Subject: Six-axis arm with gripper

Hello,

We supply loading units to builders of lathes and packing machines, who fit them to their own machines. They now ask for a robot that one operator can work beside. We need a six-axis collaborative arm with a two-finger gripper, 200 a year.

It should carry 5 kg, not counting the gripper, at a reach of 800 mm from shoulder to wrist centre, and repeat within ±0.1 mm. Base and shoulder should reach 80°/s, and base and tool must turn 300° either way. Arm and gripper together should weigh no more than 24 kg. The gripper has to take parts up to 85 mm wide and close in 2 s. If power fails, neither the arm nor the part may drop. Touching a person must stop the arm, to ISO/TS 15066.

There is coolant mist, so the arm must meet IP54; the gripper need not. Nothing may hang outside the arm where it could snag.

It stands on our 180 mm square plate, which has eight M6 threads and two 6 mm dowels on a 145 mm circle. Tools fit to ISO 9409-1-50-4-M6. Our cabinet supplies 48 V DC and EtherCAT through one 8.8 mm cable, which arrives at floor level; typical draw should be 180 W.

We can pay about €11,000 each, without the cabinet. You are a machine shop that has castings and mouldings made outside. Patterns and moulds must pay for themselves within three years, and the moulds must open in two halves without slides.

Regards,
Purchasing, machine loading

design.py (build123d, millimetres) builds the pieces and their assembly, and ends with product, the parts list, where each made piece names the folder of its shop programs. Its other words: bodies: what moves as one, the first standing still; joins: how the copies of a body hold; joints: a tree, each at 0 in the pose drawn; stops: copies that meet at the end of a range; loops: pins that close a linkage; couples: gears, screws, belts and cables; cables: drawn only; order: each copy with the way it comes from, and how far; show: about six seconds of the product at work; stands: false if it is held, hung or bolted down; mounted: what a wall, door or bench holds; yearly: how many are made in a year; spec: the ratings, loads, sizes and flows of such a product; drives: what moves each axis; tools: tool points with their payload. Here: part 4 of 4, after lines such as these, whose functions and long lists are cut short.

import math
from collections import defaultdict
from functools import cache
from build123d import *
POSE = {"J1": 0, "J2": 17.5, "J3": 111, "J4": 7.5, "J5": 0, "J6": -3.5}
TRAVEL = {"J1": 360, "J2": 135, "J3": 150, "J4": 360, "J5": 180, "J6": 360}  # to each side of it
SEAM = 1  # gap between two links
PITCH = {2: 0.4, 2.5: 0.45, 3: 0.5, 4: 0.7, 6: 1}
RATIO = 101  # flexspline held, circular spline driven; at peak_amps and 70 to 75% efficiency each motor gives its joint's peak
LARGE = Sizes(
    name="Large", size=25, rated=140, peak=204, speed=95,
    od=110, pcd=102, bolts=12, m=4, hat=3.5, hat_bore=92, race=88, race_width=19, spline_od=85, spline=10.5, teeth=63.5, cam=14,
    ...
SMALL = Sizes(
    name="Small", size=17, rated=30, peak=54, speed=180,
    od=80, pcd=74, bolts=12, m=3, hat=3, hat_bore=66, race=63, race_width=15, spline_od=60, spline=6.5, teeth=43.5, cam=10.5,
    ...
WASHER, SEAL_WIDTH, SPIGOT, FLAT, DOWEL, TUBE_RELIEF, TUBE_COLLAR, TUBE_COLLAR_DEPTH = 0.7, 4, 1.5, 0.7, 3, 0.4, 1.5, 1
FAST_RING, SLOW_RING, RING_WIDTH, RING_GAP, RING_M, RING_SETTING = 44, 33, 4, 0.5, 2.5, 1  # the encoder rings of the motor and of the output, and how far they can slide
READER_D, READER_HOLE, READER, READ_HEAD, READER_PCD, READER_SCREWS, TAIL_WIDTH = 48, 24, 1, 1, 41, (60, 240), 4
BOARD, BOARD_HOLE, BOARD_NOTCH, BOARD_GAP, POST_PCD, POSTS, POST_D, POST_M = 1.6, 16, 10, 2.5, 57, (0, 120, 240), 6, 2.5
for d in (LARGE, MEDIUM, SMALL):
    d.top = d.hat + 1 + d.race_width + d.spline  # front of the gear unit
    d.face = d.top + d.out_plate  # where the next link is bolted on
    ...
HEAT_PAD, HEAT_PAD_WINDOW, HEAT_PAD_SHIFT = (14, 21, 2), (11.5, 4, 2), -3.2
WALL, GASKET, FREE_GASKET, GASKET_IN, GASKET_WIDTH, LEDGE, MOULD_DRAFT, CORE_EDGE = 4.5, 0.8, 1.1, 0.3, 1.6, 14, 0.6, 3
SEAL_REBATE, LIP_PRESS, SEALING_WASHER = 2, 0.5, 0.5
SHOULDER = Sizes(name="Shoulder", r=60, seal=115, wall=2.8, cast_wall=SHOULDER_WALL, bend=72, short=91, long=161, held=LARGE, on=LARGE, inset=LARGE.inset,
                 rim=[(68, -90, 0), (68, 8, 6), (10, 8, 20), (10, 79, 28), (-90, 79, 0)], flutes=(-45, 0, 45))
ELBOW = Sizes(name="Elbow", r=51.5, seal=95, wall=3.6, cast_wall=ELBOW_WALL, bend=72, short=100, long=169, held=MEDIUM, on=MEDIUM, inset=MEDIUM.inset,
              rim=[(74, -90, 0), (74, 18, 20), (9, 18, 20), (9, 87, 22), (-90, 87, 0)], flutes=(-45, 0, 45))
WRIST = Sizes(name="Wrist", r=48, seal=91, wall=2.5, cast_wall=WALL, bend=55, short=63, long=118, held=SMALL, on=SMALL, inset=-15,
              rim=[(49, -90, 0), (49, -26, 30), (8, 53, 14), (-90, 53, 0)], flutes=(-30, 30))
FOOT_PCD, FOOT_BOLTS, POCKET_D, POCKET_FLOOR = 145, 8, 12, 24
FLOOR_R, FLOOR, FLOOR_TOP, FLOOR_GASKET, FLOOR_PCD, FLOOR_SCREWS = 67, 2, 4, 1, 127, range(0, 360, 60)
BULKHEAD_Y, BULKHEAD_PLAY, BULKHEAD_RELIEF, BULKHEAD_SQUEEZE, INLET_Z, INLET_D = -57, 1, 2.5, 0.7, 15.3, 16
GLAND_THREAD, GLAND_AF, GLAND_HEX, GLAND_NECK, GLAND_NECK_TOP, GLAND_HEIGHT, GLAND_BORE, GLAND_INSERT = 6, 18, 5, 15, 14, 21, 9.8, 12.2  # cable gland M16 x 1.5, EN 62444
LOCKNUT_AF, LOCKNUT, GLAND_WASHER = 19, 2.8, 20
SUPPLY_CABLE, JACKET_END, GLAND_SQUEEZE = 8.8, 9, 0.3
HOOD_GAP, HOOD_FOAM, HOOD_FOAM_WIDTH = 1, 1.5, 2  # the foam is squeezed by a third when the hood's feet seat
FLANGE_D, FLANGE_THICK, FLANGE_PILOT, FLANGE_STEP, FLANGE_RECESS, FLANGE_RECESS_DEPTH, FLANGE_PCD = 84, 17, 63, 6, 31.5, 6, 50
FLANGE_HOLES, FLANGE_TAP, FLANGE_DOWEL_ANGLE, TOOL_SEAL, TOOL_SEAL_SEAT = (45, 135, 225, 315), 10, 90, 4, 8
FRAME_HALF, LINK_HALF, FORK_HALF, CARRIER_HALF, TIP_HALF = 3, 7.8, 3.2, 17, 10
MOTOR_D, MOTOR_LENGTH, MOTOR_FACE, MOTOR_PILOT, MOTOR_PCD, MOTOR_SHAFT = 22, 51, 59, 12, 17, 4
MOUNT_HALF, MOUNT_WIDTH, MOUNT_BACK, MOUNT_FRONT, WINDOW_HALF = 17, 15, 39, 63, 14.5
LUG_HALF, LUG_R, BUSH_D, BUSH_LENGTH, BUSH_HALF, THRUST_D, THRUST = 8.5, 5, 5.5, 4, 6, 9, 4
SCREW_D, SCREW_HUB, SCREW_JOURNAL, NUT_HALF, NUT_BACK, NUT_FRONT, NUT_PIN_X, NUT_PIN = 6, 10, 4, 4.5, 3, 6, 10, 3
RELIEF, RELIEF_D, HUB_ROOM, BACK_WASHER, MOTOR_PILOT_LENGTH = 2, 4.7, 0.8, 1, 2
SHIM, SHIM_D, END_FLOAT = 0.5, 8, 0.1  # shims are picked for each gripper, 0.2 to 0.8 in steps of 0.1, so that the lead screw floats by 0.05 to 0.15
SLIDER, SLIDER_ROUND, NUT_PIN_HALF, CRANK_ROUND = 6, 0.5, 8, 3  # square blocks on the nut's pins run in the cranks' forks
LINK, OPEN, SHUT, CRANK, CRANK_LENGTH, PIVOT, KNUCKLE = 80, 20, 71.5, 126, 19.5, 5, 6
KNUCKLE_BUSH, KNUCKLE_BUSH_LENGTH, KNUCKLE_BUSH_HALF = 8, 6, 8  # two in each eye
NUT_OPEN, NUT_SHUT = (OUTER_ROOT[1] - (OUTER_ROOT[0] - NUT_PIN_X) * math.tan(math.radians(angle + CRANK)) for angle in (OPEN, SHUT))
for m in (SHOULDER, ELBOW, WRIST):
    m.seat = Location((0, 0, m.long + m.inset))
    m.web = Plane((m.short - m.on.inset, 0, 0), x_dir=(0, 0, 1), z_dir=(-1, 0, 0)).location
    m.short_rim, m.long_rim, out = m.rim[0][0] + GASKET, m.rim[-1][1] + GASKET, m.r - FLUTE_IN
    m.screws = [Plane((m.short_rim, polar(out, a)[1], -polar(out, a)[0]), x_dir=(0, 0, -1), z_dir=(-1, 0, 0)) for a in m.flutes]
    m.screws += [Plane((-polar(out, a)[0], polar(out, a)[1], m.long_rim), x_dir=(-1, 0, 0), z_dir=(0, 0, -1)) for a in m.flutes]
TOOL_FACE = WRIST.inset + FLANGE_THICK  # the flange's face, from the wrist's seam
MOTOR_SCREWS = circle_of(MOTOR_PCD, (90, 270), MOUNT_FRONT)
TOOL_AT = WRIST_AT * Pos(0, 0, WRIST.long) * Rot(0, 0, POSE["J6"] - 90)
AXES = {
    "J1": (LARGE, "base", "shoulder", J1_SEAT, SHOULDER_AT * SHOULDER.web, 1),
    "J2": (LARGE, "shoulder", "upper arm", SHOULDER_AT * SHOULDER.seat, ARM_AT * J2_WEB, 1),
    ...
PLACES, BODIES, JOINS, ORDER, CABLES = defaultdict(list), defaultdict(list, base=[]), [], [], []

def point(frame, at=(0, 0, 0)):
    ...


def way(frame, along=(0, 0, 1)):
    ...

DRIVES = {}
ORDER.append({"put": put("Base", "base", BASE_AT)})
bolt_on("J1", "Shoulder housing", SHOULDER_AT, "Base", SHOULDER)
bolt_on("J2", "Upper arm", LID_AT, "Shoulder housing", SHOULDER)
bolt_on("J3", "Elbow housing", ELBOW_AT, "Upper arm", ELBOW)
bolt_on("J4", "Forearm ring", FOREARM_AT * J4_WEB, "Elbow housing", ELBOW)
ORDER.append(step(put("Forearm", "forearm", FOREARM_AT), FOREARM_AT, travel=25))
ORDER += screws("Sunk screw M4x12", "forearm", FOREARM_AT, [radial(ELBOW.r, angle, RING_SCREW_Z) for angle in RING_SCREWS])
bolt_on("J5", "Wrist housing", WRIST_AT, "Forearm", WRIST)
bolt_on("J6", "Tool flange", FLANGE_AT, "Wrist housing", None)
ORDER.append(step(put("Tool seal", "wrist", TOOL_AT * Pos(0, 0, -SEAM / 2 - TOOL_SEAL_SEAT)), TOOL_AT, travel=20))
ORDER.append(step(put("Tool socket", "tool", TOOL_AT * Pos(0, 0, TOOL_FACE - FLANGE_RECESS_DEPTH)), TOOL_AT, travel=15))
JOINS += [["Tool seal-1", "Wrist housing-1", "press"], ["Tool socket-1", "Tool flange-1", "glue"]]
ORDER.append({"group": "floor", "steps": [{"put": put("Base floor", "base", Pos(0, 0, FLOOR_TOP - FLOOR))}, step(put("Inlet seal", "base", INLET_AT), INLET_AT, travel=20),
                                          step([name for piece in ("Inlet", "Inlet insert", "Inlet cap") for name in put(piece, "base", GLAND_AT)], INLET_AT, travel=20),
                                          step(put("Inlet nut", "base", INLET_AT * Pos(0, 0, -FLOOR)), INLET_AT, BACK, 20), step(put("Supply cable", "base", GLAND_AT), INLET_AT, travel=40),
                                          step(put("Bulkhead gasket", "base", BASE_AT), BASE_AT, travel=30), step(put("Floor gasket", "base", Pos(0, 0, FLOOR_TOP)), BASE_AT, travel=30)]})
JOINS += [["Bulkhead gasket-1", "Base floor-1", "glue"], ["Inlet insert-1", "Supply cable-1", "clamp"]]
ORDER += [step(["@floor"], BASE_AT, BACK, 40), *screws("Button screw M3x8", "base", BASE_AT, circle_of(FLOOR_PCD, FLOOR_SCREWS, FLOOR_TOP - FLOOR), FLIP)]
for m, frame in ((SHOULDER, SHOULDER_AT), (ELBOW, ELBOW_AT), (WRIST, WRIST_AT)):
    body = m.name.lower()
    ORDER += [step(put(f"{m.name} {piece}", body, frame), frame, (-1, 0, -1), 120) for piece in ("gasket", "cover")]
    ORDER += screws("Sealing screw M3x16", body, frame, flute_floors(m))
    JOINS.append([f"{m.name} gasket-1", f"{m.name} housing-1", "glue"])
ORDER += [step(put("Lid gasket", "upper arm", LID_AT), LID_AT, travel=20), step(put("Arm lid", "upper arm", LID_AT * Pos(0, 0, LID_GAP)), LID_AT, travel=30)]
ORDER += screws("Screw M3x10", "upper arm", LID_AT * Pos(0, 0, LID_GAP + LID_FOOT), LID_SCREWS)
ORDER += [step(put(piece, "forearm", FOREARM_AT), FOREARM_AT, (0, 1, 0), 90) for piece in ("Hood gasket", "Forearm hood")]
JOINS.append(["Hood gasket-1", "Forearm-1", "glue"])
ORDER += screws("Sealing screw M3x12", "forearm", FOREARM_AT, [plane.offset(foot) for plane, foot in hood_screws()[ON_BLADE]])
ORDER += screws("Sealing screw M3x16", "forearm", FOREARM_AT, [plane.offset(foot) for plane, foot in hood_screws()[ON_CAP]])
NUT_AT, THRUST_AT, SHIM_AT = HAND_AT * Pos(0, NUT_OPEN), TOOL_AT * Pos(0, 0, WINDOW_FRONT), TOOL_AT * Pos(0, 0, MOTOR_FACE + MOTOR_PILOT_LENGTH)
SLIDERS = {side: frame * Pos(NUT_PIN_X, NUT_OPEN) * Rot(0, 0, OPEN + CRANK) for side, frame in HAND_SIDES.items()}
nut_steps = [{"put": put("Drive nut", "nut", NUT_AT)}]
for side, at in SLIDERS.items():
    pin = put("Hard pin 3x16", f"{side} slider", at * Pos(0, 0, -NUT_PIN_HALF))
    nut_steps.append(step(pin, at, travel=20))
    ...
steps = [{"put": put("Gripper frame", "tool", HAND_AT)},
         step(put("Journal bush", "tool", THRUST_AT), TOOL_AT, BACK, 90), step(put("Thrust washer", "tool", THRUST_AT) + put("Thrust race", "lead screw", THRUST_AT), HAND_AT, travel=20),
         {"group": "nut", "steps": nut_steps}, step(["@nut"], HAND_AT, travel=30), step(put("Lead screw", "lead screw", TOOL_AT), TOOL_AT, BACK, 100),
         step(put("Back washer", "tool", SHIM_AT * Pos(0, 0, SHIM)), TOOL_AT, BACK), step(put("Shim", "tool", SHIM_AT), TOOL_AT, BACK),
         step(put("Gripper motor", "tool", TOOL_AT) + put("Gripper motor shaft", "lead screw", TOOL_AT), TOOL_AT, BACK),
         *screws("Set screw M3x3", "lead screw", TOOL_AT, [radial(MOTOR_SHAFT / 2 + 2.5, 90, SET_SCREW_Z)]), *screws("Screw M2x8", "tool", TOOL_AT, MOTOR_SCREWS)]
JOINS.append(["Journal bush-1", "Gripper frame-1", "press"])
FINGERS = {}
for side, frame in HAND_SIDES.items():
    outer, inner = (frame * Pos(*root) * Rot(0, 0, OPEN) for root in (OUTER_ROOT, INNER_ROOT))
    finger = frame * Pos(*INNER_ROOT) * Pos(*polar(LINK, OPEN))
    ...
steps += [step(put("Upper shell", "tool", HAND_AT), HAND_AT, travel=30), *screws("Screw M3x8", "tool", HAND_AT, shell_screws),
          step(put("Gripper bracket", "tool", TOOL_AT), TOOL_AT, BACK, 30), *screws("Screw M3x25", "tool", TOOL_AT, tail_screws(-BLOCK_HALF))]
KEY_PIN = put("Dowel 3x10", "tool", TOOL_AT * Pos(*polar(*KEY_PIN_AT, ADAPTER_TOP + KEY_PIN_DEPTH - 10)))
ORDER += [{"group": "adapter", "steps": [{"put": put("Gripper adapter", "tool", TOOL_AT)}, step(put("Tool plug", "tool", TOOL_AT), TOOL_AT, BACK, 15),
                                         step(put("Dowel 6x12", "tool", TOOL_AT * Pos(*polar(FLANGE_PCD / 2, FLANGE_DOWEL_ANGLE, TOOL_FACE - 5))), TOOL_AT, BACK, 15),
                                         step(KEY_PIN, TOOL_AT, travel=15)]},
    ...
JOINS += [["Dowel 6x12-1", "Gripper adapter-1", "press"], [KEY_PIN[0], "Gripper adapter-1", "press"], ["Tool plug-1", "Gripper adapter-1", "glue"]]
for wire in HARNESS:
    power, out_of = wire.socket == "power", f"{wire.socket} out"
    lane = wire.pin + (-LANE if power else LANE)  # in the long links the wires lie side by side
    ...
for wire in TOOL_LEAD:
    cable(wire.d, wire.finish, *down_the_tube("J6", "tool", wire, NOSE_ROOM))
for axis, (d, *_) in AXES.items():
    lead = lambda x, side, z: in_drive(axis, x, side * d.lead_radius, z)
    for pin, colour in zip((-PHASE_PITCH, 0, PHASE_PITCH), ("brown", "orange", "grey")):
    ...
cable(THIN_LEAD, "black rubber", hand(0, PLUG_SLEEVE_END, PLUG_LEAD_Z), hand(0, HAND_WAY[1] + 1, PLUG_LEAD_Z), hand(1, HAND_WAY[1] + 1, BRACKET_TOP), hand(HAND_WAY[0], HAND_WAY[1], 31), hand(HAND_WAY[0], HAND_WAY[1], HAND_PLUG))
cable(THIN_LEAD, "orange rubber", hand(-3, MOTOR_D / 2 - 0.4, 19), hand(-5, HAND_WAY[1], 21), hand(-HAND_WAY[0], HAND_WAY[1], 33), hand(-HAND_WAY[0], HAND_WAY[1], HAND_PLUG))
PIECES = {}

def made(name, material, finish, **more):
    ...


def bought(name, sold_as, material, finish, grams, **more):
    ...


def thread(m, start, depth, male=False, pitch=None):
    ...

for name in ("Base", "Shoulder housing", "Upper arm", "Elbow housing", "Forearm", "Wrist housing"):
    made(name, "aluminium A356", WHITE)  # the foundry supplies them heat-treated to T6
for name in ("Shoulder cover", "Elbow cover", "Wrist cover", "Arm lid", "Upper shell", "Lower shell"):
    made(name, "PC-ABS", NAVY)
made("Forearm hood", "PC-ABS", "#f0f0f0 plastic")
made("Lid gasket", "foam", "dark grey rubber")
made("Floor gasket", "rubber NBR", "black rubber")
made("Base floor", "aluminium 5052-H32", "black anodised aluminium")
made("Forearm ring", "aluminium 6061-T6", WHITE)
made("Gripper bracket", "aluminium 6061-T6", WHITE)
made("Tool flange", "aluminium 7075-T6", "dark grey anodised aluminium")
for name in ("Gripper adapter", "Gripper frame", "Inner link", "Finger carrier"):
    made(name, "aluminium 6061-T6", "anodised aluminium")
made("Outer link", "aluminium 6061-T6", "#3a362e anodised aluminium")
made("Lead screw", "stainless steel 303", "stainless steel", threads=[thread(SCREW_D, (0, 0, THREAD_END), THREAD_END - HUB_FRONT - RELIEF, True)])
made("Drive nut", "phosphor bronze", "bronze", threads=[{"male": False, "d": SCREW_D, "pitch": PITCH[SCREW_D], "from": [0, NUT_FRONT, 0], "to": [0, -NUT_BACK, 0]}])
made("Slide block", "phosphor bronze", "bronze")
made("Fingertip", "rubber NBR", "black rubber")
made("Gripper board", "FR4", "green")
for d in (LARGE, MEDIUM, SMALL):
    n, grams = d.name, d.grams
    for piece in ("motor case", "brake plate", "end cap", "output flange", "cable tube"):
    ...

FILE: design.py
for d, weight in ((LARGE, 2), (SMALL, 1)):
    n = d.name
    made(f"{n} drive board", "FR4", "green")
    PIECES[f"{n} bearing inner"], PIECES[f"{n} bearing outer"] = {"bought": f"BEARING {d.bearing_name}"}, {"bought": f"BEARING {d.bearing_name}"}  # sealed on both sides
    bought(f"{n} shaft seal", f"rotary shaft seal {d.collar} x {d.seal} x {SEAL_WIDTH}, type G, nbr", "rubber NBR", "black rubber", 1.5 * weight)
    bought(f"{n} front seal", f"rotary shaft seal {d.journal} x {d.front_seal} x {d.front_seal_width}, type G, nbr", "rubber NBR", "black rubber", 0.9 * weight)
    bought(f"{n} wave washer", f"wave washer for a bearing of {d.bearing} mm, free height 2", "spring steel", "blackened steel", 0.5 * weight)
    for side, grams in (("inner", 0.6 + 0.7 * weight), ("outer", 0.9 + 0.9 * weight)):
        bought(f"{n} tube bearing {side}", f"thin ball bearing {d.tail_name}-2Z, {d.tail} x {d.tail_bearing} x {TAIL_WIDTH}", "bearing steel", "bright steel", grams)
    bought(f"{n} tube grip", f"slit rubber insert for a bore of {d.tube_bore} mm, for six wires", "rubber NBR", "black rubber", 0.45 * weight)
    for name, od, bore, bits, grams in (("motor", FAST_RING, d.ring_seat, "17 bit", 48 - 8 * weight), ("output", SLOW_RING, d.tail, "absolute 19 bit", 26 - 3 * weight)):
        bought(f"{n} {name} encoder ring", f"magnetic encoder ring {od} with a set screw hub, bore {bore}, {bits}", "steel with a magnetic track", "black", grams,
               threads=[{"male": False, "d": RING_M, "pitch": PITCH[RING_M], "from": [0, od / 2, -RING_WIDTH / 2], "to": [0, bore / 2, -RING_WIDTH / 2]}])
bought("Encoder reader", f"dual magnetic encoder reader {READER_D}, two heads a ring, counts turns without power, SPI, 3.3 V 0.15 A, with its lead", "FR4", "blue", 4)
bought("Heat pad", "soft silicone gap pad 3 W/mK, {} x {} x {}".format(*HEAT_PAD), "silicone", "grey rubber", 1.6)
for name, wires in (("Board grip", "six"), ("Tool lead grip", "four")):
    bought(name, f"slit rubber insert for a hole of {BOARD_HOLE} mm, for {wires} wires", "rubber NBR", "black rubber", 0.7)
for m in (SHOULDER, ELBOW, WRIST):
    bought(f"{m.name} seam seal", f"axial lip seal for a bore of {m.seal} mm, 2 wide, {SEAL_REBATE + SEAM} high when fitted, nbr", "rubber NBR", "black rubber", 1.8)
    bought(f"{m.name} gasket", f"silicone foam strip {GASKET_WIDTH} x {FREE_GASKET}, cut to the {m.name.lower()}'s rim", "silicone foam", "dark grey rubber", 0.5)
bought("Hood gasket", f"silicone foam strip {HOOD_FOAM_WIDTH} x {HOOD_FOAM}, cut to the hood's rim", "silicone foam", "light grey rubber", 1.4)
bought("Bulkhead gasket", "self-adhesive silicone foam strip 4 x 1.6, its ends folded into the reliefs", "silicone foam", "dark grey rubber", 0.2)
for length in (12, 16):
    bought(f"Sealing screw M3x{length}", f"socket cap screw M3 x {length} with a captive nylon sealing washer", "steel", "blackened steel", 0.5 + length / 20, threads=[thread(3, (0, 0, 0), length - SEALING_WASHER, True)])
bought("Tool seal", f"rotary shaft seal {FLANGE_D} x {WRIST.seal} x {TOOL_SEAL}, type G, nbr", "rubber NBR", "black rubber", 4)
bought("Tool socket", "sealed contact pad connector, flush, keyed, 4 poles, 30 V, 2 A, with a potted lead", "PA6", "black plastic", 0.6)
bought("Tool plug", "spring pin connector, keyed, 4 poles, 30 V, 2 A, 1 mm of travel, lead at the side", "PA6", "black plastic", 1.2)
GLAND = f"brass cable gland M{INLET_D} x 1.5, black, cable 5 to 9 mm, IP68"
bought("Inlet", GLAND, "brass", "black", 15, threads=[thread(INLET_D, (0, 0, 0), GLAND_THREAD, True, 1.5)])
bought("Inlet insert", GLAND, "rubber NBR", "black rubber", 0.9)
bought("Inlet cap", GLAND, "brass", "black", 14)
bought("Inlet seal", f"flat sealing washer {INLET_D} x {GLAND_WASHER} x {FLOOR_GASKET}, nbr", "rubber NBR", "black rubber", 0.1)
bought("Inlet nut", f"locknut M{INLET_D} x 1.5 for a cable gland", "brass", "nickel", 2.6, threads=[thread(INLET_D, (0, 0, 0), LOCKNUT, False, 1.5)])
bought("Supply cable", f"hybrid cable {SUPPLY_CABLE} mm, 48 V 16 A on 2 x 1.5 mm2, two shielded Ethernet pairs and 2 x 0.25 mm2, with an M23 hybrid plug for the cabinet", "copper in a PUR jacket", "black plastic", 4)
HAND_MOTOR = "planetary gear motor 22 mm, coreless, 24 V, 600 rpm unloaded, 0.1 N m, stalls at 0.45 N m and 1.5 A, with encoder"
bought("Gripper motor", HAND_MOTOR, "steel", "steel", 100, threads=[thread(2, (x, y, MOTOR_FACE), 5) for x, y, _ in MOTOR_SCREWS])
bought("Gripper motor shaft", HAND_MOTOR, "steel", "bright steel", 2)
bought("Journal bush", f"wrapped composite bush {SCREW_JOURNAL} x {BUSH_D} x {BUSH_LENGTH}", "mild steel strip with sintered bronze and PTFE lining", "tin-plated steel", 0.3)
for name, grams in (("Thrust washer", 0.45), ("Thrust race", 0.75)):
    bought(name, f"thrust ball bearing F4-9M, {SCREW_JOURNAL} x {THRUST_D} x {THRUST}", "bearing steel", "bright steel", grams)
bought("Back washer", f"plain bearing thrust washer {MOTOR_SHAFT + 0.5} x {SCREW_HUB - 0.5} x {BACK_WASHER}", "sintered bronze", "bronze", 0.4)
bought("Shim", f"shim ring {MOTOR_SHAFT} x {SHIM_D} x {SHIM}, steel, DIN 988", "steel", "bright steel", 0.15)
for diameter, length in ((NUT_PIN, 2 * NUT_PIN_HALF), (PIVOT, 16), (PIVOT, 24)):
    bought(f"Hard pin {diameter}x{length}", f"hardened dowel pin {diameter} m6 x {length}, steel, ISO 8734", "hardened steel, 60 HRC", "ground steel", round(0.0062 * diameter**2 * length, 1))
bought("Knuckle sleeve", f"slotted sleeve nut M4, {KNUCKLE} x {2 * CARRIER_HALF}", "steel", "blackened steel", 8, threads=[thread(4, (0, 0, 12 - 2 * CARRIER_HALF), 12)])
bought("Knuckle bush", f"wrapped composite bush {KNUCKLE} x {KNUCKLE_BUSH} x {KNUCKLE_BUSH_LENGTH}", "mild steel strip with sintered bronze and PTFE lining", "tin-plated steel", 1)
bought("Knuckle screw", "slotted flat head screw M4 x 10, for a sleeve nut", "steel", "blackened steel", 2.7, threads=[thread(4, (0, 0, 0), 10, True)])
for name in PLACES:
    kind, _, size = name.rpartition(" ")
    standard = {"Screw": "ISO4762", "Sunk screw": "ISO10642", "Button screw": "ISO7380", "Set screw": "ISO4026", "Tapping screw": "TAPPING", "Dowel": "ISO2338", "O-ring": "ORING"}.get(kind)
    if standard:
        PIECES[name] = {"bought": f"{standard} {size}", **({"finish": "blackened steel"} if standard in ("ISO4762", "ISO7380") else {})}

JOINTS, COUPLES, MOTORS, LOOPS = [], [], [], []


def hinge(name, on, moves, frame, along=(0, 0, 1), **more):
    JOINTS.append({"name": name, "type": "hinge", "on": on, "moves": moves, "at": point(frame), "axis": way(frame, along), **more})


for axis, (d, host, guest, seat, _, sense) in AXES.items():
    parts = DRIVES[axis]
    hinge(axis, host, guest, seat, (0, 0, sense), range=[-TRAVEL[axis] - POSE[axis], TRAVEL[axis] - POSE[axis]])
    hinge(f"{axis} rotor", host, f"{axis} rotor", seat, (0, 0, sense))
    COUPLES.append({"follows": f"{axis} rotor", "drive": axis, "ratio": RATIO, "between": [parts.cam, parts.spline], "unit": True})
    MOTORS.append({"joint": axis, "by": [parts.stator, parts.rotor], "rated": d.rated, "peak": d.peak, "speed": d.speed, "brake": True})
STROKE = round(NUT_OPEN - NUT_SHUT, 2)
TURNS = round(360 * STROKE / PITCH[SCREW_D])
hinge("grip", "tool", "lead screw", TOOL_AT * Pos(0, 0, MOUNT_FRONT), range=[0, TURNS])
JOINTS.append({"name": "nut", "type": "slide", "on": "tool", "moves": "nut", "at": point(NUT_AT), "axis": way(TOOL_AT), "range": [-STROKE, 0]})
COUPLES.append({"follows": "nut", "drive": "grip", "ratio": -PITCH[SCREW_D] / 360, "between": ["Drive nut-1", "Lead screw-1"]})
# The board closes with 1 A at most: 0.3 N m pulls the nut with 480 N, which is 45 to 160 N at each pad; the screw then locks itself, and the motor rests.
# Undoing that takes 0.15 N m, and the board opens with up to 0.4 N m.
MOTORS.append({"joint": "grip", "by": ["Gripper motor-1", "Gripper motor shaft-1"], "rated": 0.1, "peak": 0.4, "speed": 3600})
for side, f in FINGERS.items():
    hinge(f"{side} outer link", "tool", f"{side} outer link", f.outer)
    hinge(f"{side} inner link", "tool", f"{side} inner link", f.inner)
    hinge(f"{side} finger", f"{side} inner link", f"{side} finger", f.finger)
    LOOPS.append({"between": [f"{side} finger", f"{side} outer link"], "at": point(f.outer, (LINK, 0, 0)), "axis": way(f.outer)})
    JOINTS.append({"name": f"{side} slider", "type": "slide", "on": f"{side} outer link", "moves": f"{side} slider", "at": point(SLIDERS[side]), "axis": way(SLIDERS[side], (1, 0, 0))})
    LOOPS.append({"between": [f"{side} slider", "nut"], "at": point(SLIDERS[side]), "axis": way(f.outer)})
GRIP = round(0.8 * TURNS)
SHOW = [  # J1 to J6, the lead screw, and seconds
    (-35, 8, -8, 82.5, -55, 0, 0, 1.4),
    (-35, 8, -8, 82.5, -55, 0, GRIP, 1.2),
    (10, -25, -25, 82.5, -80, 45, GRIP, 1.2),
    (55, 8, -8, 82.5, -55, 90, GRIP, 1.2),
    (55, 8, -8, 82.5, -55, 90, 0, 1.2),
    (0, 0, 0, 0, 0, 0, 0, 1.4),
]

product = {
    "name": "Six-axis collaborative arm, 5 kg, with a two-finger gripper",
    "yearly": 200,
    "pieces": PIECES,
    "bodies": dict(BODIES),
    "joins": JOINS,
    "joints": JOINTS,
    "couples": COUPLES,
    "loops": LOOPS,
    "stops": [{"joint": "grip", "at": TURNS, "between": ["Fingertip-1", "Fingertip-2"]}],
    "drives": MOTORS,
    "tools": [{"on": "Tool flange-1", "at": point(TOOL_AT, (0, 0, TOOL_FACE)), "payload_kg": 5}],
    # Rails: the cabinet gives three lines of 48 V by the supply cable, which are looped from drive board to drive board with the bus. The mains and the braking resistor are in the cabinet.
    # Motor line, 16 A, through the cabinet's fuse and contactor, on 1.5 mm2 and XT30 plugs throughout; each board has its own fuse before its bridges.
    # LOGIC, fused at 2 A, stays on: each board makes 3.3 V 0.5 A from it, behind a fuse, for the controller, the EtherCAT slave and the encoder reader.
    # ENABLE, fused at 2 A, through the cabinet's safety relay: it alone feeds the brakes (0.15 A each) and the gate drivers' 12 V 0.1 A, and no motor can feed it back.
    # The stop button opens contactor and relay: the bridges go off and the brakes close, whatever the controllers do. With ENABLE alone a brake can be lifted to free the arm.
    # Motors J1 to J6: the board's three half bridges, 12, 9.5 and 7 A at peak, by three wires and an MR30 plug. Thermistor, brake (the board's switch) and encoder reader: a flat lead each.
    # Gripper: 24 V 1.5 A, which J6's board makes from the motor line, switches and fuses, and RS-485, by the tool socket to its board, whose bridge drives the motor.
    "cables": CABLES,
    "order": ORDER,  # the harness is threaded at each joint as it is built, and only then are its split grips pushed home
    "show": [{"move": dict(zip([*AXES, "grip"], values)), "seconds": seconds} for *values, seconds in SHOW],
    "stands": False,
    "mounted": ["Base-1"],
    "spec": {"grams": 24000, "volts": 48, "watts": 180, "ip": 54,
             "mates": [["Tool flange-1", f"PCD {FLANGE_PCD}"], ["Base-1", f"PCD {FOOT_PCD}"]],
             "loads": [{"on": "Tool flange-1", "newtons": 49, "way": [0, 0, -1]}, *[{"joint": axis, "newton_metres": d.peak} for axis, (d, *_) in AXES.items()]],
             "work": [{"drive": "grip", "by": "motor", "out": "nut", "travel": STROKE, "newtons": 430, "rated": 300}]},
}
